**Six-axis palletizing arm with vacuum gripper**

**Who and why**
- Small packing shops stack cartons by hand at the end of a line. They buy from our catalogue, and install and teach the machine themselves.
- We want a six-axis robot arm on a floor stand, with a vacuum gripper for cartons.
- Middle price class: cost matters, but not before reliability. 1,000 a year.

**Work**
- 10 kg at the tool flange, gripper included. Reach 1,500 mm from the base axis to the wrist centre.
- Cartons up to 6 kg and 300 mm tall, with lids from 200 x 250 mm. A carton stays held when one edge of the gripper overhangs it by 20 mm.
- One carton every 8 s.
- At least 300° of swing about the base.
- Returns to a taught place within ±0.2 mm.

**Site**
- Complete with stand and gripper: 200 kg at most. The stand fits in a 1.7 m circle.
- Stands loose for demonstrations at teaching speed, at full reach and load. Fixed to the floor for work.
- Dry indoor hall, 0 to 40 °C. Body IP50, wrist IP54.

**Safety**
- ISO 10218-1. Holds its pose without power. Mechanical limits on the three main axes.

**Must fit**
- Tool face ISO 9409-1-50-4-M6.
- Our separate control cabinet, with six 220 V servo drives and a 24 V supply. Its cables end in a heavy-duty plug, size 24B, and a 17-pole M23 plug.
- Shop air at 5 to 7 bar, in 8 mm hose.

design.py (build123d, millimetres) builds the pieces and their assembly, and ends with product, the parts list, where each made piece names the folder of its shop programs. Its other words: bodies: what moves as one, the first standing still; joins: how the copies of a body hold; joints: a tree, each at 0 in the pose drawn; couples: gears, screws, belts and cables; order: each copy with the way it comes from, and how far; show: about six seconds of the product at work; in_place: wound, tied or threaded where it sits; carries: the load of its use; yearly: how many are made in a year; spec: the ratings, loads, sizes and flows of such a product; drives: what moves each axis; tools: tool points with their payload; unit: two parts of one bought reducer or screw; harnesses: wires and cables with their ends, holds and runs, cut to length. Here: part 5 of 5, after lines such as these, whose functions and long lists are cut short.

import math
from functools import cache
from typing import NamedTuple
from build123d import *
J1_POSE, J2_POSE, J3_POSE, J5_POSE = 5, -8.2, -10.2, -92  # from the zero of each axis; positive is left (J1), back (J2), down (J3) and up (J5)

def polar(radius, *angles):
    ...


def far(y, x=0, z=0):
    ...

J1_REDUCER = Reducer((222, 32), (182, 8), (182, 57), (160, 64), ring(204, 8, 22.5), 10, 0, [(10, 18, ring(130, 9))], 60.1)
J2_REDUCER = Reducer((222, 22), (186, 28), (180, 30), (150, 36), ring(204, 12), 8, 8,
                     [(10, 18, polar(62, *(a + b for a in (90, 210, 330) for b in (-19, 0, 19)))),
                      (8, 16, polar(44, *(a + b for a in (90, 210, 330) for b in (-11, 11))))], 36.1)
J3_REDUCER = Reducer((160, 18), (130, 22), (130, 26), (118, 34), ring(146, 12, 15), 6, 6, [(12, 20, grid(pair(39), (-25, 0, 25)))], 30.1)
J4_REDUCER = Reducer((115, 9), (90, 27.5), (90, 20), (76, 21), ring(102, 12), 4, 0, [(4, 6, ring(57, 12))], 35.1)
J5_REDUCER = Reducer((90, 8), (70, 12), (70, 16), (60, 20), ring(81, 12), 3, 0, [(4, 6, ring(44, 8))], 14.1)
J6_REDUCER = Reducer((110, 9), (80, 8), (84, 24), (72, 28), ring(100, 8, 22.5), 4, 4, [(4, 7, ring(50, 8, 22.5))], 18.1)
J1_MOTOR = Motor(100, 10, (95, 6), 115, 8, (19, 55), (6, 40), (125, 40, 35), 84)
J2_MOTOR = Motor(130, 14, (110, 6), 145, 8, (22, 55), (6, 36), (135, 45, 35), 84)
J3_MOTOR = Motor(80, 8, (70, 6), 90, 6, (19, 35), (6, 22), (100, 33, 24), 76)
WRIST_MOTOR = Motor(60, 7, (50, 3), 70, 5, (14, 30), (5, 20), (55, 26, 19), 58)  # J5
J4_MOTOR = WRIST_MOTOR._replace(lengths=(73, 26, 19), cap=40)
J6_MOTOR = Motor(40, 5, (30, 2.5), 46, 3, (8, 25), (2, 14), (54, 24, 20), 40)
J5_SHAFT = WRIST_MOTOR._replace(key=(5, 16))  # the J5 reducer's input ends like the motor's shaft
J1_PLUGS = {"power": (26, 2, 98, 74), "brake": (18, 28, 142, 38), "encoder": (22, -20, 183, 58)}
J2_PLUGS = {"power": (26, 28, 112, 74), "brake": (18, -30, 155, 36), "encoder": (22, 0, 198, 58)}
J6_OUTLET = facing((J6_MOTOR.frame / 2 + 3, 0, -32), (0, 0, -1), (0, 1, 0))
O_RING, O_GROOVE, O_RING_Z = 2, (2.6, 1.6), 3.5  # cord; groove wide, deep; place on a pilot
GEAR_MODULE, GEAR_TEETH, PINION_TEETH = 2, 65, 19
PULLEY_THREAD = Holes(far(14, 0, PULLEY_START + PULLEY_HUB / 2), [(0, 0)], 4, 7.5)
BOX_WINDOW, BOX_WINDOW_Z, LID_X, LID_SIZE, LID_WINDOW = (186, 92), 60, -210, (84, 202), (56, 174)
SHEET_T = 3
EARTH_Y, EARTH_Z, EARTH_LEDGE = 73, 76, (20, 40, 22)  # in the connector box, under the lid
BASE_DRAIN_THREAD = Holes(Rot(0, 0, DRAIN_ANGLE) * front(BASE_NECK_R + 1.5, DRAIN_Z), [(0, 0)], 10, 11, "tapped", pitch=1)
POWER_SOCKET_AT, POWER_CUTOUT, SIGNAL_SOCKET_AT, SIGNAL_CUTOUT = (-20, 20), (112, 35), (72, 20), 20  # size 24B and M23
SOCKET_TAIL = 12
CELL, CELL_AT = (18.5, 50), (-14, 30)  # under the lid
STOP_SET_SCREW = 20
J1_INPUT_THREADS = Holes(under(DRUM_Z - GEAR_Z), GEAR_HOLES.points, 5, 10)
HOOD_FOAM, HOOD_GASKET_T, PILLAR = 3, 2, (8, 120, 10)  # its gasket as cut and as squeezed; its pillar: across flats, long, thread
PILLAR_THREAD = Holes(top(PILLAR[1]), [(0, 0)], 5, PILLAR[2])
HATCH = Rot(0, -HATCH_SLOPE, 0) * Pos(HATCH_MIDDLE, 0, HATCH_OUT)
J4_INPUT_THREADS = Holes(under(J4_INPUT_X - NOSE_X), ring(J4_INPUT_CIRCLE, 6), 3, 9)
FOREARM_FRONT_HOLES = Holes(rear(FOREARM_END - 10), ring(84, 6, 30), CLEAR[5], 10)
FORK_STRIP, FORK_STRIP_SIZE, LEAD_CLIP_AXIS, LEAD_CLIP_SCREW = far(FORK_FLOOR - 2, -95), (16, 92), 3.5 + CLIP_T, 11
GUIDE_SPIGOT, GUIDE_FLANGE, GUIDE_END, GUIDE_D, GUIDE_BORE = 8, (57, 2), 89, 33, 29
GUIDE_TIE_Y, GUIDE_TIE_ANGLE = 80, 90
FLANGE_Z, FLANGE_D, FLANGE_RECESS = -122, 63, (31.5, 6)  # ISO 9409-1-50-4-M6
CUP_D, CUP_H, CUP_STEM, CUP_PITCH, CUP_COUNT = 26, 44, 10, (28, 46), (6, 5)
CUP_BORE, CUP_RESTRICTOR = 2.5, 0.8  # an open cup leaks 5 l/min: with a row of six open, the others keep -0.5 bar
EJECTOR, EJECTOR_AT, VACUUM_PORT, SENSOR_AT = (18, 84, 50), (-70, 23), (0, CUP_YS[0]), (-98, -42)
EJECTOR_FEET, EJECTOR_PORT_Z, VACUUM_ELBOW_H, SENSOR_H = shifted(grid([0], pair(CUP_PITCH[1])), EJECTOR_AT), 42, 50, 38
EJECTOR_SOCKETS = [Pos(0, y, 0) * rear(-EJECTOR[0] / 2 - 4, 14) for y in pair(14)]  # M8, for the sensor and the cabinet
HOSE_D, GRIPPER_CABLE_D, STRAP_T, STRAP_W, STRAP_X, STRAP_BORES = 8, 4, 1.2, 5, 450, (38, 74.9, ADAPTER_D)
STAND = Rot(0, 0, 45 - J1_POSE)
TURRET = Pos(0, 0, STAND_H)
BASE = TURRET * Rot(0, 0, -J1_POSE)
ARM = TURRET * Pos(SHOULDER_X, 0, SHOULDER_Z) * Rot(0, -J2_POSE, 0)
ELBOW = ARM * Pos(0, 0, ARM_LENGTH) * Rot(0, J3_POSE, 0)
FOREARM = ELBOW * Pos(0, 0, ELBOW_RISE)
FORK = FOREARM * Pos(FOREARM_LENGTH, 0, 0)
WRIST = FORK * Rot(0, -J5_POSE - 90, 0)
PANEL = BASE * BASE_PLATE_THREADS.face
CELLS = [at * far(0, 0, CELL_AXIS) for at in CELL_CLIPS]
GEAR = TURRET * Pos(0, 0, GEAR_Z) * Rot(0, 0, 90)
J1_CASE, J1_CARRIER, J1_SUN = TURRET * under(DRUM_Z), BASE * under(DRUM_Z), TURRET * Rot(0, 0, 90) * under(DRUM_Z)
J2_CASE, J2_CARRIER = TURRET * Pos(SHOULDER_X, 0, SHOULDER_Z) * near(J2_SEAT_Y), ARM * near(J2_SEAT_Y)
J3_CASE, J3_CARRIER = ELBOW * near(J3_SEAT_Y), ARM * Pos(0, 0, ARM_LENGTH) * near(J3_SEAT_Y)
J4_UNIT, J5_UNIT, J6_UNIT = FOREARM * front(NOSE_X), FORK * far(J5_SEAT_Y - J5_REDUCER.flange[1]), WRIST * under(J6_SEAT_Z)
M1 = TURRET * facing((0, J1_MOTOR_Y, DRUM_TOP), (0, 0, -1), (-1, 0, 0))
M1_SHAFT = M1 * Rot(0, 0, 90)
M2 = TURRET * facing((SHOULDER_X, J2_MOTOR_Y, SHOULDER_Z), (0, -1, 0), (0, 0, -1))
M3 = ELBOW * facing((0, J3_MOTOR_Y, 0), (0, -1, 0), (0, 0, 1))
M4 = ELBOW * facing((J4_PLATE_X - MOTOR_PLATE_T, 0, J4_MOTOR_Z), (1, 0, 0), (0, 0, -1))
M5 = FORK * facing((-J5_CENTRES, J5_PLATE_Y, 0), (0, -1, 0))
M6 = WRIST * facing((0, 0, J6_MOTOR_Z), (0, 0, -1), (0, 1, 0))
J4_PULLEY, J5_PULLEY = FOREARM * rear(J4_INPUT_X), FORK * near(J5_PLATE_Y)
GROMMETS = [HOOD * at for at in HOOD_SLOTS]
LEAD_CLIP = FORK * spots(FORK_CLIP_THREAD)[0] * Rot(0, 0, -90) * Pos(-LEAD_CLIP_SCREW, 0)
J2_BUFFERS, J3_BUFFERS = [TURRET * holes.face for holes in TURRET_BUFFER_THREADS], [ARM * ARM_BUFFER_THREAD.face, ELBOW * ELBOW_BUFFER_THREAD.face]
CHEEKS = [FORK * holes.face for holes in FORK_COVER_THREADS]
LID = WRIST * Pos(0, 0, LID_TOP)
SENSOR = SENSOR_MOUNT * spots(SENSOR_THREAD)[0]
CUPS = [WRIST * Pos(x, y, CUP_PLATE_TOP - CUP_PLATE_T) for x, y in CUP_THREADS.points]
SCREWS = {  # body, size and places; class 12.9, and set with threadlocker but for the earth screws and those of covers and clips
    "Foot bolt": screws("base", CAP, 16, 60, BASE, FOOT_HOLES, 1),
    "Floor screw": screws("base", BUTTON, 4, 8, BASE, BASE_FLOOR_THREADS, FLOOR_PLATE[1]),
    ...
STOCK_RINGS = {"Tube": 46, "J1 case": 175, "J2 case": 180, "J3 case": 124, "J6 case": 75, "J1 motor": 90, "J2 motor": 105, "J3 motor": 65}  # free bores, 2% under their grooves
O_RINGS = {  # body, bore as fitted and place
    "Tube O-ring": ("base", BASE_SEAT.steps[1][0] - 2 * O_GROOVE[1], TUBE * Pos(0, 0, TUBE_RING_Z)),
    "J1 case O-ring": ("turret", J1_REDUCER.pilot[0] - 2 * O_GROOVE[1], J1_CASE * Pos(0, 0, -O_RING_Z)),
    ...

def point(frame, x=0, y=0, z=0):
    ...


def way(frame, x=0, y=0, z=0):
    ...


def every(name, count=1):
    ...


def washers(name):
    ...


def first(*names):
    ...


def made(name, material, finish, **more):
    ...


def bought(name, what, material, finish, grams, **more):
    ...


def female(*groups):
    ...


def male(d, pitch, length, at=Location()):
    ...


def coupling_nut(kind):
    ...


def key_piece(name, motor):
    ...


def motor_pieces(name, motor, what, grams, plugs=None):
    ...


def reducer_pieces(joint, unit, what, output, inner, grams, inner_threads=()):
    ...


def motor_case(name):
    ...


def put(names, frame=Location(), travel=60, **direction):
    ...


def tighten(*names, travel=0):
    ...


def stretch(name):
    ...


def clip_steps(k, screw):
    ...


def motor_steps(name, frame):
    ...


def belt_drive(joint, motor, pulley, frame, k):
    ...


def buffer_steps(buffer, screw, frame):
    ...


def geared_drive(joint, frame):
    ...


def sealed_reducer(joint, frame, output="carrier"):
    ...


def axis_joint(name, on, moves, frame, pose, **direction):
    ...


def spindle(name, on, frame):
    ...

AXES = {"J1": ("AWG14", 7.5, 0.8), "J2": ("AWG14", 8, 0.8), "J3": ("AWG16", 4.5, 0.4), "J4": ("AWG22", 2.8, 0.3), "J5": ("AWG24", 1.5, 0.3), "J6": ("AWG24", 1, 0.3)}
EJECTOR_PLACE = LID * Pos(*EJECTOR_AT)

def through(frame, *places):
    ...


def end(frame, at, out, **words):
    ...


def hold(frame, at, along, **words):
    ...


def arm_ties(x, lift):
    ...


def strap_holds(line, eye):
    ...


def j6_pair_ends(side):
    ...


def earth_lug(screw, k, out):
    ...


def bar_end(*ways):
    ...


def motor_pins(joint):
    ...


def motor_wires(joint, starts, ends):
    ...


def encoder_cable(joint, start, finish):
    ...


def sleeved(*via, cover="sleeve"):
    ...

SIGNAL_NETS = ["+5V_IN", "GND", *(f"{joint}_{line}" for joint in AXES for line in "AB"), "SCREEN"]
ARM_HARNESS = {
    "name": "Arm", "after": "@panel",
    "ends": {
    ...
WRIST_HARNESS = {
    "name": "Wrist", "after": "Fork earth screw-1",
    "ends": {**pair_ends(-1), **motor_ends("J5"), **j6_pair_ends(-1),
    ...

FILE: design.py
J6_LEADS = {
    "name": "J6 leads", "after": "Wrist earth screw-1",
    "ends": {**j6_pair_ends(1), "fork earth": earth_lug("Fork earth screw", 2, (-1, 0, 0)), "wrist earth": earth_lug("Wrist earth screw", 1, (0, 1, 0)),
             "J6 winding": end(M6 * J6_OUTLET, (-3, 0.5, 0), (0, 0, 1), on="J6 motor stator-1", by="lead", row=way(M6 * J6_OUTLET, x=1), pitch=1.5),
             "J6 sensor": end(M6 * J6_OUTLET, (5, 0.5, 0), (0, 0, 1), on="J6 motor stator-1", by="mould")},
    "holds": {
        "loop clip": hold(LEAD_CLIP, (0, 0, LEAD_CLIP_AXIS), (0, 1, 0), by="Lead clip-1", after="Lead clip screw-1"),
        "J6 tie": hold(WRIST * far(GUIDE_TIE_Y) * Rot(0, 0, GUIDE_TIE_ANGLE), (GUIDE_D / 2 + 4, 0, 0), (0, 1, 0), tie="Wire guide-1", after="J6 case screw-1"),
        "J6 fork": hold(WRIST, (2, 26, -4), (0, -0.5, -1))},
    "runs": [
        ["J6 power", 41, "loop clip"], ["J6 encoder", 36, "loop clip"], ["fork earth", 80, point(FORK, -126, 70, -10), "loop clip"],
        # A loose turn round J5, under the wire cover, winds and unwinds as the wrist tilts.
        sleeved("loop clip", 296, point(FORK, -55, GUIDE_TIE_Y - 3, -40),
                *(point(FORK * far(GUIDE_TIE_Y), *polar(r, GUIDE_TIE_ANGLE - 45 * k)[0]) for k, r in enumerate((43, 43, 43, 42, 39, 35, 29, 23))), "J6 tie", cover="braid"),
        ["J6 tie", 94, *through(WRIST, (13, 80, -16), (15, 76, -4), (6, 61, 5), (3, 40, 8)), "J6 fork"], ["J6 fork", 18, "J6 winding"], ["J6 fork", 17, "J6 sensor"],
        ["J6 fork", 68, *through(WRIST, (14, 23, -14), (26, 21, -30)), "wrist earth"]],
    "wires": [*motor_wires("J6", motor_pins, lambda joint: [f"{joint} winding.{pin}" for pin in range(1, 7)]),
              ["PE", "fork earth.1", "wrist earth.1", "AWG16 flex green-yellow"]],
    "cables": [encoder_cable("J6", "encoder", "sensor")],
}
EARTH_LEADS = [{
    "name": name, "after": after, "ends": {"bar": bar_end(k), "terminal": terminal}, "runs": [["bar", length, "terminal"]],
    "wires": [["PE", "bar.1", "terminal.1", "AWG14 flex green-yellow"]],
} for k, (name, after, length, terminal) in enumerate((
    ("Inlet earth", "Socket screw-1", 100, end(PANEL * Pos(*POWER_SOCKET_AT), (4 - POWER_CUTOUT[0] / 2, 0, SHEET_T - SOCKET_TAIL), (0, 0, -1), on="Power socket-1", by="ferrule")),
    ("Base earth", "Earth screw-1", 90, end(BASE, (LID_X, EARTH_Y, EARTH_Z), (1, 0, 0), on="Earth screw-1", by="ring M5"))))]
SIGNAL_LINK = {
    "name": "Signal link", "after": "Socket screw-1",
    "ends": {"socket": end(PANEL, (*SIGNAL_SOCKET_AT, SHEET_T - SOCKET_TAIL), (0, 0, -1), on="Connector plate-1", drawn="Signal socket-1", by="M23 17", fitted_in_place=True),
             "header": {"board": "Encoder board-1", "ref": "J7"}},
    "runs": [sleeved("socket", 95, "header", cover="twisted")],
    "wires": [[net, f"socket.{pin}", f"header.{pin}", f"AWG26 flex {colour}", 0.4 if pin < 3 else 0.02]
              for pin, (net, colour) in enumerate(zip(SIGNAL_NETS, ("red", "black", *("blue", "violet") * len(AXES))), 1)],
}
CELL_LEADS = [{
    "name": f"Cell lead {k}", "after": "Fork screw-6",
    "ends": {"cell": end(frame, (0, 3 - CELL[0] / 2, -CELL[1] / 2), (0, -0.3, -1), on=f"Backup cell-{k}", by="lead", row=way(frame, x=1), pitch=2),
             "header": {"board": "Encoder board-1", "ref": f"J{7 + k}", "keyed": "either cell may take either header"}},
    "runs": [["cell", 150, "header"]],
    "wires": [[f"CELL{k}", "cell.1", "header.1", "AWG26 red", 0.001], ["GND", "cell.2", "header.2", "AWG26 black", 0.001]],
} for k, frame in enumerate(CELLS, 1)]
HOSE = {"kind": "blue PU hose", "d": HOSE_D}
TOOL_LINES = {
    "name": "Tool lines",
    "ends": {"air supply": end(Location(), (-560, 130, HOSE_D / 2), (1, -0.3, 0), by="open"),
             "cabinet": end(Location(), (560, 150, GRIPPER_CABLE_D / 2), (-1, -0.6, 0), by="open"),
             "air port": end(EJECTOR_PLACE, (0, EJECTOR[1] / 2 + 2, EJECTOR_PORT_Z), (0, 1, 0), on="Ejector-1", by="fitting"),
             "valve plug": end(EJECTOR_PLACE * EJECTOR_SOCKETS[1], (0, 0, 0), (0, 0, 1), on="Ejector-1", by="M8 5", exit=way(LID, y=1))},
    "holds": {**arm_ties(-15, 6), **strap_holds("cable", 0), **strap_holds("hose", 1)},
    # The loops from forearm to adapter hang low, so that J5 and J6 keep their whole range; a cell that uses less of it has them shorter
    "runs": [
        ["air supply", 1400, *through(Location(), (-400, 60, 4), (-420, -130, 30), (-330, -205, 66), (-250, -235, 90), (-90, -255, 190)),
         *through(TURRET, (35, -270, 313), (100, -205, 429)), "shoulder tie"],
        ["cabinet", 1520, *through(Location(), (470, 40, 3), (520, -150, 10), (420, -290, 62), (270, -330, 72), (90, -280, 150)),
         *through(TURRET, (60, -275, 300), (112, -205, 425)), "shoulder tie"],
        ["shoulder tie", 488, *through(ARM, (-16, -146, 220), (-4, -136, 460)), "elbow tie"],
        ["elbow tie", 290, *through(ARM, (-24, -150, 620), (-42, -170, 680), (-30, -120, 742)), "hose at gland", 650,
         *through(FOREARM, (165, -105, 0), (208, -105, -90), (228, -70, -180), (270, 0, -185), (370, 8, -85)), "hose at forearm", 840,
         *through(FOREARM, (510, -40, -80), (500, -90, -170), (505, -40, -255), (570, 30, -210), (640, 48, -142)), "hose at adapter", 255,
         *through(WRIST, (42, 85, -142), (10, 128, -165), (-54, 116, -180)), "air port"],
        ["elbow tie", 275, *through(ARM, (-20, -144, 620), (-34, -160, 685), (-24, -110, 745)), "cable at gland", 490,
         *through(FOREARM, (188, -90, -15), (286, -65, -60), (380, -30, -56)), "cable at forearm"],
        sleeved("cable at forearm", 880, *through(FOREARM, (490, -45, -87), (420, -70, -187), (415, -70, -257), (480, -55, -262), (560, -15, -200), (645, 34, -138)),
                "cable at adapter", cover="spiral"),
        ["cable at adapter", 310, *through(WRIST, (36, 72, -142), (8, 108, -170), (-70, 108, -195), (-102, 80, -204)), "valve plug"]],
    "cables": [{**HOSE, "from": "air supply", "to": "air port"},
               {"kind": "5x0.14 robot cable", "d": GRIPPER_CABLE_D, "from": "cabinet", "to": "valve plug",
                "cores": [[net, str(pin), str(pin), colour, amps] for pin, (net, colour, amps) in enumerate(
                    (("+24V", "brown", 0.2), ("VALVE", "white", 0.05), ("0V", "blue", 0.2), ("VACUUM", "black", 0.01), ("CARTON", "grey", 0.01)), 1)]}],
}
VACUUM_LINE = {
    "name": "Vacuum line",
    "ends": {"ejector": end(EJECTOR_PLACE, (0, -EJECTOR[1] / 2 - 2, EJECTOR_PORT_Z), (0, -1, 0), on="Ejector-1", by="fitting"),
             "manifold": end(LID * Pos(*VACUUM_PORT), (-22, 0, VACUUM_ELBOW_H), (-1, 0, 0), on="Vacuum elbow-1", by="fitting")},
    "runs": [["ejector", 98, "manifold"]],
    "cables": [{**HOSE, "from": "ejector", "to": "manifold"}],
}
SENSOR_LEAD = {
    "name": "Sensor lead",
    "ends": {"sensor": end(SENSOR, (0, 0, SENSOR_H), (0, 0, 1), on="Carton sensor-1", by="mould"),
             "ejector": end(EJECTOR_PLACE * EJECTOR_SOCKETS[0], (0, 0, 0), (0, 0, 1), on="Ejector-1", by="M8 4", exit=way(LID, y=-1, z=1))},
    "runs": [["sensor", 80, "ejector"]],
    "cables": [{"kind": "3x0.14 cable", "d": 3, "from": "sensor", "to": "ejector",
                "cores": [["+24V", "1", "1", "brown", 0.03], ["0V", "3", "3", "blue", 0.03], ["CARTON", "4", "4", "black", 0.01]]}],
}
HARNESSES = [ARM_HARNESS, WRIST_HARNESS, J6_LEADS, *EARTH_LEADS, SIGNAL_LINK, *CELL_LEADS, TOOL_LINES, VACUUM_LINE, SENSOR_LEAD]

RED, BLACK = "#c4161c paint", "black paint"
CAST, ALLOY, STEEL, GEAR_STEEL = "aluminium A356", "aluminium 6061-T6", "mild steel S235", "case-hardening steel 16MnCr5"  # the foundry delivers A356 in T6
STAND_TUBES = ("Stand beam-1", "Stand leg-1", "Stand beam-1", "Stand leg-2")
BODIES = {
    "base": [],
    "turret": [*first("Turret", "J1 reducer case", "Gear bearing outer ring", "Tube seal", "Stop pin", "J1 buffer", "Stop washer", "Harness bracket", "Cable plate", "Cable gland", "J2 reducer case"),
               *motor_case("J1"), *motor_case("J2"), *every("Stop block", 2), *every("Grease plug", 3), *every("Power plug", 2), *every("Brake plug", 2),
               *every("Encoder plug", 2), "P-clip-2", "Clip nut-2", *first("Stop set screw", "Hood pillar", "Hood gasket", "Web gasket", "Harness hood"), *every("Hood grommet", 2)],
    "upper arm": [*first("Upper arm", "J2 reducer carrier", "J3 reducer carrier"), *every("Tie bar", 2), "Grease plug-4", "Grease plug-5", "J3 buffer-1",
                  *washers("J2 carrier"), *washers("J2 inner"), *washers("J3 carrier")],
    "elbow": [*first("Elbow housing", "Elbow cover", "Gland flange", "Gland strap", "J3 reducer case", "J4 reducer case", "Motor plate", "J4 belt"), *motor_case("J3"),
              *motor_case("J4"), *first("J3 motor shield", "Belt lid", "Belt lid gasket", "Elbow gasket"), "J3 buffer-2", "Cable gland-2", "Grease plug-6", "Grease plug-7"],
    "forearm": [*first("Forearm", "Forearm strap", "Collar", "Cable liner", "J4 reducer output", "Wrist fork", "J5 reducer case", "J5 belt", "Trunnion", "Wrist bearing inner ring"),
                *motor_case("Wrist"), "Motor plate-2", "Lead clip-1", *every("Link dowel", 2), *every("Wrist gasket", 2), *every("Wrist cover", 2)],
    "wrist": [*first("Wrist body", "J5 reducer output", "Wrist bearing outer ring", "Wire guide", "J6 motor mount", "J6 reducer case"), *motor_case("J6")],
    "flange": [*first("Tool flange", "J6 reducer output", "Flange cap", "Flange dowel", "Gripper adapter", "Adapter strap", "Gripper post", "Gripper yoke", "Manifold lid", "Manifold gasket",
                      "Cup plate", "Ejector", "Vacuum elbow", "Sensor bracket", "Carton sensor"), *every("Gripper rail", 2), *every("Gripper side plate", 2),
               *every("Cup stem", len(CUPS)), *every("Suction cup", len(CUPS))],
    "J1 gear": first("Centre gear", "J1 reducer sun", "Gear bearing inner ring"),
    "J1 rotor": first("J1 motor rotor", "J1 key", "J1 pinion", "Pinion washer"),
    "J2 rotor": first("J2 motor rotor", "J2 key", "J2 reducer input gear"),
    "J3 rotor": first("J3 motor rotor", "J3 key", "J3 reducer input gear"),
    "J4 input": first("J4 wave generator", "J4 pulley"),
    "J4 rotor": first("J4 motor rotor", "J4 key", "Motor pulley", "Pulley set screw"),
    "J5 input": [*first("J5 wave generator", "J5 key", "J5 pulley"), "Pulley set screw-3"],
    "J5 rotor": [*first("Wrist motor rotor", "Wrist key", "J5 motor pulley"), "Pulley set screw-2"],
    "J6 rotor": first("J6 motor rotor", "J6 key", "J6 wave generator"),
}

product = {
    "name": "Six-axis palletizing robot arm, 10 kg, 1500 mm",
    "yearly": 1000,
    "pieces": {
        **made("Stand beam", STEEL, BLACK), **made("Stand leg", STEEL, BLACK), **made("Anchor plate", STEEL, BLACK), **made("Stand boss", STEEL, BLACK),
        **made("Base", "cast iron", BLACK), **made("Stop post", "steel C45", "blackened steel"), **made("Connector plate", STEEL, BLACK), **made("Box lid", STEEL, BLACK),
        **made("Board tray", "steel DC01", "zinc steel"), **made("Encoder board", "FR4", "green"), **made("Cable tube", "steel C45", "blackened steel"),
        **made("Centre gear", GEAR_STEEL, "bright steel"), **made("J1 pinion", GEAR_STEEL, "bright steel"), **made("Turret", CAST, RED),
        **made("Harness bracket", "steel DC01", "zinc steel"), **made("Cable plate", STEEL, BLACK), **made("Gland flange", STEEL, BLACK),
        **made("Stop pin", "steel C45", "blackened steel"), **made("Stop block", "TPU", "#d9c21e plastic"), **made("J3 buffer", "TPU", "black plastic"),
        **made("J3 motor shield", ALLOY, BLACK), **made("Belt lid", ALLOY, BLACK), **made("Tube bush", "acetal (POM)", "white plastic"),
        **made("Wire guide", "acetal (POM)", "white plastic"), **made("Sensor bracket", "steel DC01", "zinc steel"),
        **made("Upper arm", CAST, RED), **made("Tie bar", STEEL, "zinc steel"), **made("Elbow housing", CAST, RED), **made("Elbow cover", "ABS", "black plastic"),
        **made("Motor plate", STEEL, "zinc steel"), **made("J4 pulley", ALLOY, "aluminium"), **made("Collar", ALLOY, BLACK),
        **made("Cable liner", "acetal (POM)", "white plastic"), **made("Forearm", CAST, RED), **made("Wrist fork", CAST, RED),
        **made("Wrist gasket", "foam", "black rubber"), **made("Wrist cover", "ABS", "black plastic"), **made("Trunnion", "steel C45", "blackened steel"),
        **made("Wrist body", CAST, RED), **made("J6 motor mount", ALLOY, BLACK), **made("Tool flange", "steel C45", "nickel"),
        **made("Gripper adapter", ALLOY, BLACK), **made("Gripper post", ALLOY, "aluminium"), **made("Gripper yoke", ALLOY, "aluminium"),
        **made("Gripper rail", ALLOY, "aluminium"), **made("Gripper side plate", ALLOY, "#b5283c paint"), **made("Manifold lid", ALLOY, "aluminium"),
        **made("Manifold gasket", "foam", "black rubber"), **made("Cup plate", ALLOY, "aluminium"),
        **made("Floor plate", STEEL, BLACK), **made("Harness hood", "ABS V0", "black plastic"), **made("Floor gasket", "foam", "black rubber"),
        **made("Panel gasket", "foam", "black rubber"), **made("Lid gasket", "foam", "black rubber"), **made("Hood gasket", "foam", "black rubber"),
        **made("Web gasket", "foam", "black rubber"), **made("Elbow gasket", "foam", "black rubber"), **made("Belt lid gasket", "foam", "black rubber"),
        **motor_pieces("J1", J1_MOTOR, "100 frame, 1.5 kW, 4.8 N m, 220 V 7.5 A", 6500, J1_PLUGS),
        **motor_pieces("J2", J2_MOTOR, "130 frame, 1.8 kW, 6 N m, 220 V 8 A", 9500, J2_PLUGS),
        **motor_pieces("J3", J3_MOTOR, "80 frame, 1 kW, 3.2 N m, 220 V 4.5 A", 3800),
        **motor_pieces("J4", J4_MOTOR, "60 frame, 400 W, 1.27 N m, 220 V 2.8 A", 1650),
        **motor_pieces("Wrist", WRIST_MOTOR, "60 frame, 200 W, 0.64 N m, 220 V 1.5 A", 1300),
        **motor_pieces("J6", J6_MOTOR, "40 frame, 100 W, 0.32 N m, 220 V 1 A, flexing leads of 0.5 m", 650),
        **reducer_pieces("J1", J1_REDUCER, "hollow cycloidal reducer 50C, 32.54 to 1, 490 N m, with angular-contact main bearings", "carrier", "reducer sun",
                         (6800, 7000, 800), [J1_INPUT_THREADS]),
        **reducer_pieces("J2", J2_REDUCER, "cycloidal reducer 80E, 121 to 1, 784 N m, with angular-contact main bearings", "carrier", "reducer input gear",
                         (6100, 6600, 400)),
        **reducer_pieces("J3", J3_REDUCER, "cycloidal reducer 42N, 81 to 1, 412 N m, with angular-contact main bearings", "carrier", "reducer input gear",
                         (2300, 3750, 250)),
        **reducer_pieces("J4", J4_REDUCER, "strain wave reducer, hollow unit 25, 50 to 1, 39 N m, with crossed roller bearing", "output", "wave generator",
                         (1000, 850, 200), [J4_INPUT_THREADS]),
        **reducer_pieces("J5", J5_REDUCER, "strain wave reducer, hat-type shaft unit 20, 100 to 1, 40 N m, with crossed roller bearing", "output", "wave generator",
                         (450, 450, 60)),
        **reducer_pieces("J6", J6_REDUCER, "strain wave reducer, flat unit 25, 80 to 1, 44 N m, with crossed roller bearing", "output", "wave generator",
                         (650, 620, 40)),
        **bought("Gear bearing inner ring", "thin section ball bearing 6812 C3, 60 x 78 x 10", "bearing steel", "bright steel", 40),
        **bought("Gear bearing outer ring", "thin section ball bearing 6812 C3, 60 x 78 x 10", "bearing steel", "bright steel", 65),
        **bought("Wrist bearing inner ring", "thin section ball bearing 6809-2RS C3, 45 x 58 x 7", "bearing steel", "bright steel", 15),
        **bought("Wrist bearing outer ring", "thin section ball bearing 6809-2RS C3, 45 x 58 x 7", "bearing steel", "bright steel", 25),
        **bought("Tube seal", "rotary shaft seal 45 x 62 x 8, type A, nbr", "rubber NBR", "black rubber", 20),
        **bought("Motor pulley", "timing pulley HTD 3M, 44 teeth, 6 mm belt, bore 14, keyway", "aluminium 6061", "aluminium", 38, threads=female(PULLEY_THREAD)),
        **bought("J5 motor pulley", "timing pulley HTD 3M, 52 teeth, 6 mm belt, bore 14, keyway", "aluminium 6061", "aluminium", 52, threads=female(PULLEY_THREAD)),
        **bought("J5 pulley", "timing pulley HTD 3M, 50 teeth, 6 mm belt, one flange, bore 14, keyway", "aluminium 6061", "aluminium", 44, threads=female(PULLEY_THREAD)),
        **key_piece("J5", J5_SHAFT),
        "Pulley set screw": {"bought": "ISO4026 M4x6"},
        "Stop set screw": {"bought": f"ISO4026 M6x{STOP_SET_SCREW}"},
        **bought("J4 belt", "timing belt round-tooth 3 mm, 6 wide, endless, 300 long, 100 teeth", "rubber", "black rubber", 4, flexible=True),
        **bought("J5 belt", "timing belt round-tooth 3 mm, 6 wide, endless, 435 long, 145 teeth", "rubber", "black rubber", 6, flexible=True),
        **bought("J1 buffer", "polyurethane tube 36 x 19.5, 90 Shore A, cut to 44", "polyurethane rubber", "#d9c21e plastic", 38),
        "Stop washer": {"bought": "large washer ISO7093 M8, 24 x 2, zinc steel", "material": "steel", "finish": "zinc steel"},
        **bought("Stand cap", "ribbed tube plug 120 x 50 for a 3 mm wall", "PE", "black plastic", 28),
        **bought("Well plug", "flat snap-in hole plug 32 for a 3 mm wall", "PE", "black plastic", 2),
        **bought("Hood pillar", "hexagon standoff M5 x 120, male and female, 8 across flats", "steel", "zinc steel", 52, threads=male(5, 0.8, PILLAR[2]) + female(PILLAR_THREAD)),
        **bought("Hood grommet", "slit slot grommet 14 x 37 for a 2.5 mm wall, for cables of 9.5, 4.2 and 3.5 mm", "rubber NBR", "black rubber", 5),
        **bought("Lead clip", "nylon P-clip 7 mm, 12 wide, M4, black", "PA6", "black plastic", 1),
        **bought("Drain plug", "taper screw plug DIN 906 M10 x 1", "steel", "zinc steel", 4, threads=male(10, 1, 8)),
        **bought("Earth bar", "earth terminal bar, 9 ways to 6 mm2", "brass", "brass", 55),
        **bought("Flange cap", "bore sealing cap 20 x 4, nbr", "rubber NBR", "black rubber", 3),
        **bought("Grease plug", "screw plug DIN 908 M10 x 1 with sealing ring", "steel", "zinc steel", 7, threads=male(10, 1, 8)),
        **bought("Pinion washer", "shaft end washer 6.4 x 26 x 2", "steel", "blackened steel", 8),
        "Foot washer": {"bought": "ISO7089 M16"},
        **{f"{name} washer": {"bought": f"ISO7089 M{m}", "material": "hardened steel 300 HV", "finish": "blackened steel"}
           for name, m in (("J2 carrier", 10), ("J2 inner", 8), ("J3 carrier", 12))},
        "Flange dowel": {"bought": "ISO2338 6x12"},
        "Link dowel": {"bought": "ISO2338 6x12"},
        **bought("Power socket", "heavy-duty connector size 24B, bulkhead housing with flange gasket, frame with leading PE, crimp modules 6 x 40 A 690 V, 16 x 16 A 400 V and 12 x 10 A",
                 "aluminium", "grey paint", 380),
        **bought("Signal socket", "M23 flange socket with gasket, 17 crimp contacts", "brass", "nickel", 45),
        **bought("Board spacer", "spacer sleeve 3.2 x 6 x 8", "brass", "nickel", 1.4),
        **bought("Backup cell", "lithium thionyl chloride primary cell ER18505, 3.6 V 4 Ah, with leads", "steel", "#1668b8 plastic", 30),
        **bought("P-clip", "nylon P-clip 19 mm, 12 wide, M5, black", "PA6", "black plastic", 2),
        **bought("Cell clip", "nylon P-clip 18 mm, 12 wide, M5, black", "PA6", "black plastic", 2, flexible=True),
        "Clip nut": {"bought": "ISO7040 M5"},
        **bought("Gland strap", "cable tie 5 x 160 with cross clip for 4 and 8 mm lines", "PA6", "black plastic", 2, flexible=True),
        **bought("Forearm strap", "cable tie 5 x 300 with parallel clip for 4 and 8 mm lines", "PA6", "black plastic", 3, flexible=True),
        **bought("Adapter strap", "cable tie 5 x 300 with cross clip for 4 and 8 mm lines", "PA6", "black plastic", 2, flexible=True),
        **bought("Cable gland", "divisible conduit gland M32 x 1.5, in two halves", "PA6", "black plastic", 25, threads=male(32, 1.5, 8)),
        **bought("Power plug", "angled circular plug M23, 4 pins, 630 V 28 A", "zinc", "black plastic", 110, threads=coupling_nut("power")),
        **bought("Brake plug", "angled circular plug M12, 2 pins, 4 A", "zinc", "black plastic", 30, threads=coupling_nut("brake")),
        **bought("Encoder plug", "angled circular plug M17, 7 pins, screened", "zinc", "black plastic", 60, threads=coupling_nut("encoder")),
        **bought("Cup stem", "bellows suction cup 26 mm, 2.5 folds, silicone, M5 male with 0.8 mm restrictor, 18 N", "brass", "nickel", 6, threads=male(5, 0.8, -4.5)),
        **bought("Suction cup", "bellows suction cup 26 mm, 2.5 folds, silicone, M5 male with 0.8 mm restrictor, 18 N", "silicone rubber", "#f0b80a rubber", 5, flexible=True),
        **bought("Ejector", "compact vacuum ejector, 70 l/min and -0.85 bar, with 24 V 1 W normally open valve, filter and vacuum switch, 8 mm push-in ports", "aluminium", "aluminium", 170),
        **bought("Vacuum elbow", "long push-in elbow 8 mm, M10 x 1", "PBT", "black plastic", 28, threads=male(10, 1, 5)),
        **bought("Carton sensor", "diffuse photoelectric sensor M12 x 1, 24 V PNP, with lock nut and lead", "brass", "nickel", 30, threads=male(12, 1, 10)),
        **{name: {"bought": f"ORING {STOCK_RINGS.get(name.removesuffix(' O-ring'), inside)}x{O_RING}", "material": "rubber NBR"} for name, (_, inside, _) in O_RINGS.items()},
        **{name: {"bought": f"{standard} M{m}x{length}", "finish": "blackened steel" if name in ("Foot bolt", "Hood top screw", "Belt cover screw", "Wire cover screw", "Sensor screw") else "zinc steel"}
           for name, (_, (standard, m, length), _) in SCREWS.items()},
    },
    "bodies": {body: names + [copy for name, entry in {**SCREWS, **O_RINGS}.items() if entry[0] == body for copy in every(name)] for body, names in BODIES.items()},
    "joins": [
        *[["Stand beam-1", leg, "weld"] for leg in every("Stand leg", 2)],  # MAG welds, dressed flush under the foot
        *[[f"{piece}-{k + 1}", tube, "weld"] for piece in ("Anchor plate", "Stand boss") for k, tube in enumerate(STAND_TUBES)],
        *[[f"{piece}-{k + 1}", tube, join] for piece, join in (("Stand cap", "press"), ("Well plug", "snap")) for k, tube in enumerate(STAND_TUBES)],
        ["Gear bearing outer ring-1", "Turret-1", "press"], ["Wrist bearing inner ring-1", "Trunnion-1", "press"],  # each against a shoulder
        ["Gear bearing inner ring-1", "J1 reducer sun-1", "glue"], ["Wrist bearing outer ring-1", "Wrist body-1", "glue"],  # removable retaining compound
        ["Tube seal-1", "Turret-1", "press"], ["Flange cap-1", "Tool flange-1", "press"], ["J1 buffer-1", "Stop pin-1", "press"],
        ["Stop post-1", "Base-1", "press"], ["Web gasket-1", "Turret-1", "glue"],  # the foam is self-adhesive
        *[[bush, "Cable tube-1", join] for bush in every("Tube bush", 2) for join in ("press", "snap")],
        ["Gland strap-1", "Cable gland-2", "tie"], ["Forearm strap-1", "Forearm-1", "tie"], ["Adapter strap-1", "Gripper adapter-1", "tie"],
        *[[f"Cell clip-{k}", f"Backup cell-{k}", "clamp"] for k in (1, 2)],
    ],
    "joints": [
        axis_joint("J1", "base", "turret", J1_CASE, J1_POSE, z=-1), axis_joint("J2", "turret", "upper arm", J2_CASE, J2_POSE, z=1),
        axis_joint("J3", "upper arm", "elbow", J3_CASE, J3_POSE, z=-1), axis_joint("J4", "elbow", "forearm", J4_UNIT, 0, z=1),
        axis_joint("J5", "forearm", "wrist", J5_UNIT, J5_POSE, z=-1), axis_joint("J6", "wrist", "flange", J6_UNIT, 0, z=1),
        spindle("J1 gear", "turret", GEAR), spindle("J1 rotor", "turret", M1), spindle("J2 rotor", "turret", M2), spindle("J3 rotor", "elbow", M3),
        spindle("J4 input", "elbow", J4_UNIT), spindle("J4 rotor", "elbow", M4), spindle("J5 input", "forearm", J5_PULLEY), spindle("J5 rotor", "forearm", M5),
        spindle("J6 rotor", "wrist", M6),
    ],
    "couples": [
        {"follows": "J1 gear", "drive": "J1", "ratio": -32.54, "between": first("J1 reducer sun", "J1 reducer carrier"), "unit": True},
        {"follows": "J1 rotor", "drive": "J1 gear", "ratio": GEAR_TEETH / PINION_TEETH, "between": first("J1 pinion", "Centre gear")},
        {"follows": "J2 rotor", "drive": "J2", "ratio": 121, "between": first("J2 reducer input gear", "J2 reducer carrier"), "unit": True},
        {"follows": "J3 rotor", "drive": "J3", "ratio": 81, "between": first("J3 reducer input gear", "J3 reducer carrier"), "unit": True},
        {"follows": "J4 input", "drive": "J4", "ratio": -50, "between": first("J4 wave generator", "J4 reducer output"), "unit": True},
        {"follows": "J4 rotor", "drive": "J4 input", "between": first("Motor pulley", "J4 pulley"), "belt": "J4 belt-1"},
        {"follows": "J5 input", "drive": "J5", "ratio": -100, "between": first("J5 wave generator", "J5 reducer output"), "unit": True},
        {"follows": "J5 rotor", "drive": "J5 input", "between": first("J5 motor pulley", "J5 pulley"), "belt": "J5 belt-1"},
        {"follows": "J6 rotor", "drive": "J6", "ratio": -80, "between": first("J6 wave generator", "J6 reducer output"), "unit": True},
    ],
    # Motor torque x ratio x 0.8, and no more than the reducer bears. A strain wave gear's own drag comes off first: 0.55 (J4), 0.1 (J5) and 0.14 N m (J6).
    # Top speeds take 3,030 rpm at most on J1 to J4, 4,330 on J5 and 4,500 on J6.
    "drives": [
        {"joint": "J1", "by": first("J1 motor stator", "J1 motor rotor"), "rated": 425, "peak": 1225, "speed": 163, "brake": True},
        {"joint": "J2", "by": first("J2 motor stator", "J2 motor rotor"), "rated": 580, "peak": 1740, "speed": 148, "brake": True},
        {"joint": "J3", "by": first("J3 motor stator", "J3 motor rotor"), "rated": 207, "peak": 620, "speed": 223, "brake": True},
        {"joint": "J4", "by": first("J4 motor stator", "J4 motor rotor"), "rated": 39, "peak": 98, "speed": 250, "brake": True},
        {"joint": "J5", "by": first("Wrist motor stator", "Wrist motor rotor"), "rated": 40, "peak": 82, "speed": 270, "brake": True},
        {"joint": "J6", "by": first("J6 motor stator", "J6 motor rotor"), "rated": 11, "peak": 33, "speed": 337, "brake": True},
    ],
    "tools": [{"on": "Tool flange-1", "at": point(WRIST, z=FLANGE_Z), "payload_kg": 10}],
    "harnesses": HARNESSES,
    "order": [
        {"put": ["Stand beam-1"]}, put("Stand leg-1", STAND, y=1), put("Stand leg-2", STAND, y=-1),
        put(every("Stand boss", 4)), *[put(f"{piece}-{k + 1}", STAND * Rot(0, 0, 90 * k), 90, x=1) for piece in ("Anchor plate", "Stand cap") for k in range(4)],
        put(every("Well plug", 4), travel=20),
        {"group": "J1 reducer", "steps": [
            put(first("J1 reducer case", "J1 reducer carrier", "J1 reducer sun")), put("J1 case O-ring-1"), put("J1 face O-ring-1", z=-1), put("Centre gear-1"),
            *tighten("Gear screw")]},
        {"group": "turret", "steps": [
            put("Turret-1"), put("Tube seal-1", travel=80, z=-1), put(first("Gear bearing inner ring", "Gear bearing outer ring"), travel=80, z=-1),
            put("@J1 reducer", travel=80, z=-1), *tighten("J1 case screw"), put("Stop pin-1", travel=70, z=-1), put("Stop set screw-1", travel=25, y=1),
            put("J1 buffer-1", z=-1), put("Stop washer-1", z=-1), *tighten("Stop pin screw")]},
        {"group": "cable tube", "steps": [put("Cable tube-1"), put("Tube O-ring-1", travel=170), put("Tube bush-1"), put("Tube bush-2", z=-1)]},
        {"group": "pedestal", "steps": [
            put("Base-1"), put("Stop post-1"), put("Drain plug-1", BASE * BASE_DRAIN_THREAD.face, 20),
            put("@turret"), *tighten("J1 carrier screw"), put("@cable tube", travel=300, z=-1), *tighten("Tube screw"),
            put("Floor gasket-1", z=-1), put("Floor plate-1", z=-1), *tighten("Floor screw")]},
        put("@pedestal"), put(every("Foot washer", 4), travel=20), *tighten("Foot bolt"),
        {"group": "panel", "steps": [
            put("Board tray-1"), put(every("Board spacer", 4)), put("Encoder board-1"), *tighten("Board screw"), *clip_steps(1, "Tray clip screw-1"),
            put("Earth bar-1"), *tighten("Earth bar screw"), put("Connector plate-1", PANEL), *tighten("Tray screw"),
            put(first("Power socket", "Signal socket"), PANEL), *tighten("Power socket screw", "Socket screw")]},
        # The turret's clip is fitted early here; it is opened again and shut round the harness
        {"group": "bracket", "steps": [put("Harness bracket-1"), *clip_steps(2, "Bracket clip screw-1")]},
        put("Hood gasket-1"), put("Web gasket-1", travel=20, y=1), put("@bracket"), *tighten("Bracket screw"), put("Hood pillar-1", travel=20),
        put(every("Grease plug", 2), travel=20), put("Grease plug-3", travel=30, y=1),
        {"group": "J1 drive", "steps": [
            *motor_steps("J1", M1_SHAFT), put("J1 motor O-ring-1", M1, 80), put("J1 pinion-1", M1), put("Pinion washer-1", M1), *tighten("Pinion screw")]},
        put("@J1 drive", travel=100), *tighten("J1 motor screw", travel=220),
        put("Cable plate-1", y=-1), *tighten("Cable plate screw"),
        *[step for k, at in enumerate(J2_BUFFERS, 1) for step in buffer_steps(f"Stop block-{k}", f"Stop block screw-{k}", at)],
        sealed_reducer("J2", J2_CASE), put("@J2 reducer", y=-1), *tighten("J2 case screw"),
        {"group": "upper arm", "steps": [
            put("Upper arm-1"),
            *[{"put": [f"Tie bar-{k + 1}"], "path": [[slide * v for v in way(ARM, z=1)], [0, -60, 0]]} for k, slide in enumerate((-60, 60))],
            *tighten("Lower tie screw", "Upper tie screw"), *buffer_steps("J3 buffer-1", "Arm buffer screw-1", J3_BUFFERS[0])]},
        put("@upper arm", y=-1), put(washers("J2 carrier") + washers("J2 inner"), travel=90, y=-1), *tighten("J2 carrier screw", "J2 inner screw"),
        put(["Grease plug-4", "Grease plug-5"], travel=90, y=-1),
        geared_drive("J2", M2), put("@J2 drive", travel=130, y=1), *tighten("J2 motor screw"),
        sealed_reducer("J3", J3_CASE), geared_drive("J3", M3), belt_drive("J4", "J4", "Motor pulley", M4, 1),
        {"group": "J4 reducer", "steps": [
            put(first("J4 reducer case", "J4 reducer output", "J4 wave generator")), put("J4 pulley-1", J4_PULLEY), *tighten("J4 pulley screw")]},
        {"group": "elbow", "steps": [
            put("Elbow housing-1"), put("@J3 reducer", y=-1), *tighten("J3 case screw"), put(["Grease plug-6", "Grease plug-7"], travel=110, y=1),
            put("@J3 drive", travel=180, y=1), *tighten("J3 motor screw"), put("@J4 reducer", J4_UNIT, 100), *tighten("J4 case screw"),
            put("@J4 drive", M4, 220, z=-1), stretch("J4 belt"), *tighten("J4 plate screw"),
            put("Gland flange-1", y=-1), *tighten("Gland screw", "Nose screw"), *buffer_steps("J3 buffer-2", "Elbow buffer screw-1", J3_BUFFERS[1])]},
        put("@elbow", y=1), put(washers("J3 carrier"), y=-1), *tighten("J3 carrier screw"),
        put("Collar-1", J4_UNIT), *tighten("Collar screw"), put("Cable liner-1", J4_UNIT, 150), *tighten("Liner screw"),
        put("Link dowel-1", J4_UNIT), put("Forearm-1", J4_UNIT), *tighten("Forearm screw"),
        belt_drive("J5", "Wrist", "J5 motor pulley", M5, 2),
        {"group": "J6 drive", "steps": [
            *motor_steps("J6", M6), put("J6 motor O-ring-1", M6), put("J6 motor mount-1", M6), *tighten("J6 motor screw", "Wrist earth screw"),
            put("J6 wave generator-1", M6), *tighten("J6 hub screw")]},
        sealed_reducer("J6", J6_UNIT, "output"),
        {"group": "J5 reducer", "steps": [put(first("J5 reducer case", "J5 reducer output", "J5 wave generator")), put("J5 key-1", J5_PULLEY, 20, x=1)]},
        {"group": "trunnion", "steps": [put("Trunnion-1"), put(first("Wrist bearing inner ring", "Wrist bearing outer ring"), y=-1)]},

        {"group": "wrist", "steps": [
            put("Wrist fork-1"), put("Link dowel-2", FORK, x=-1), put("Wrist body-1", FORK, 130, x=1), put("@J5 reducer", y=-1),
            *tighten("J5 case screw"), *tighten("J5 output screw", travel=120), put("Wire guide-1", y=1), *tighten("Guide screw"),
            put("@trunnion", y=1), *tighten("Trunnion screw"),
            # The J6 motor's leads and the bonding lead of its mount go ahead of it, and are drawn out through the wire guide as it slides in.
            put("@J6 drive", M6, 130), put("@J6 reducer", M6), *tighten("J6 case screw"),
            put("Tool flange-1", M6), *tighten("Flange screw"), put("Flange cap-1", M6),
            put("J5 pulley-1", y=-1), put("Pulley set screw-3", J5_PULLEY, 12, y=1), put("@J5 drive", travel=130, y=-1), stretch("J5 belt"), *tighten("J5 plate screw"),
            put("Lead clip-1", y=1), *tighten("Lead clip screw", "Fork earth screw")]},
        # The wrist comes wired, its harness tied in the open neck. A pull wire draws the tail through forearm and liner as the wrist is offered up.
        put("@wrist", J4_UNIT),
        *[{"put": [name], "path": [[30 * v for v in way(at, z=1)], [90 * v for v in way(at, x, y)]]}
          for name, at, (x, y) in zip(every("Fork screw"), SCREWS["Fork screw"][2], FOREARM_FRONT_HOLES.points)],
        put(first("Power plug", "Brake plug", "Encoder plug"), M1, 30, x=1), put(["Power plug-2", "Brake plug-2", "Encoder plug-2"], M2, 30, x=1),
        # The arm's harness comes from the bench clipped to the panel, and is drawn bare up through the axes as the panel slides home. Its housings, 20.1 across
        # corners at most, pass the 30.5 mm holes of the two plates one by one. Slit conduit and divisible glands are closed round it afterwards.
        put("Panel gasket-1", PANEL), put("@panel", PANEL, 180), *tighten("Panel screw", "Earth screw", "Elbow earth screw"), put(every("Cable gland", 2), y=-1),
        {"group": "hood", "steps": [put("Harness hood-1"), *[put(f"Hood grommet-{k}", at, 45, y=-1) for k, at in enumerate(GROMMETS, 1)]]},
        {"put": ["@hood"], "path": [[0, 3, 4], [0, 0, 140]]}, *tighten("Hood ear screw", "Hood top screw"),
        {"group": "lid", "steps": [
            put("Box lid-1"), *[step for k in (1, 2) for step in (*clip_steps(k + 2, f"Cell clip screw-{k}"), put(f"Backup cell-{k}", CELLS[k - 1]))]]},
        put("Lid gasket-1"), put("@lid"), *tighten("Lid screw"), put("J3 motor shield-1", travel=70, y=1), *tighten("Shield screw"),
        put("Elbow gasket-1", ELBOW * HATCH), put("Elbow cover-1", ELBOW * HATCH), *tighten("Elbow cover screw"),
        put("Belt lid gasket-1", y=1), put("Belt lid-1", y=1), *tighten("Belt lid screw"),
        *[put(f"{piece}-{k + 1}", cheek) for k, cheek in enumerate(CHEEKS) for piece in ("Wrist gasket", "Wrist cover")], *tighten("Belt cover screw", "Wire cover screw"),
        put("Flange dowel-1", M6), put("Gripper adapter-1", M6), *tighten("Adapter screw"),
        put("Gripper post-1", M6), *tighten("Post screw"), put("Gripper yoke-1", M6), *tighten("Yoke screw"),
        {"group": "gripper", "steps": [
            put("Cup plate-1"), put("Manifold gasket-1"), put("Manifold lid-1"), *tighten("Manifold screw"), put("Ejector-1"), *tighten("Ejector screw"),
            put(every("Gripper rail", 2)), *tighten("Cup plate screw"), put("Vacuum elbow-1"),
            put("Sensor bracket-1", y=-1), *tighten("Sensor screw"), put("Carton sensor-1"),
            put("Gripper side plate-1", y=-1), put("Gripper side plate-2", y=1), *tighten("Near side screw", "Far side screw"),
            put(every("Cup stem", len(CUPS)) + every("Suction cup", len(CUPS)), M6)]},
        put("@gripper", M6), *tighten("Rail screw"), {"put": first("Gland strap", "Forearm strap", "Adapter strap"), "in_place": "tied"},
    ],
    # One palletizing cycle: down to the conveyor, lift, swing, turn the carton, set it on the pallet, swing the empty gripper clear, and back.
    "show": [
        {"move": {"J2": -22, "J3": 20, "J5": 42}, "seconds": 1.2},
        {"move": {"J2": -8, "J3": 2, "J5": 10}, "seconds": 0.8},
        {"move": {"J1": -95, "J6": 90}, "seconds": 1.2},
        {"move": {"J2": -42, "J3": 24, "J5": 66}, "seconds": 1},
        {"move": {"J2": 0, "J3": 0, "J4": 90, "J5": 120, "J6": 0}, "seconds": 1.2},
        {"move": {"J1": 0, "J4": 0, "J5": 0}, "seconds": 1.2},
    ],
    # A carton that covers all cups, carried with the cups down; with the gripper's 3.7 kg it makes up the rated 10 kg.
    "carries": [{"on": ["Cup plate-1"], "newtons": 65}],
    "spec": {
        "grams": 158000,
        "mates": [["Tool flange-1", "PCD 50"]],
        "flows": [{"of": "air", "bar": -0.6, "in": point(CUPS[0], z=2 - CUP_STEM - CUP_H), "out": point(LID * Pos(*VACUUM_PORT), -20, 0, VACUUM_ELBOW_H), "bore": CUP_RESTRICTOR}],
    },
}
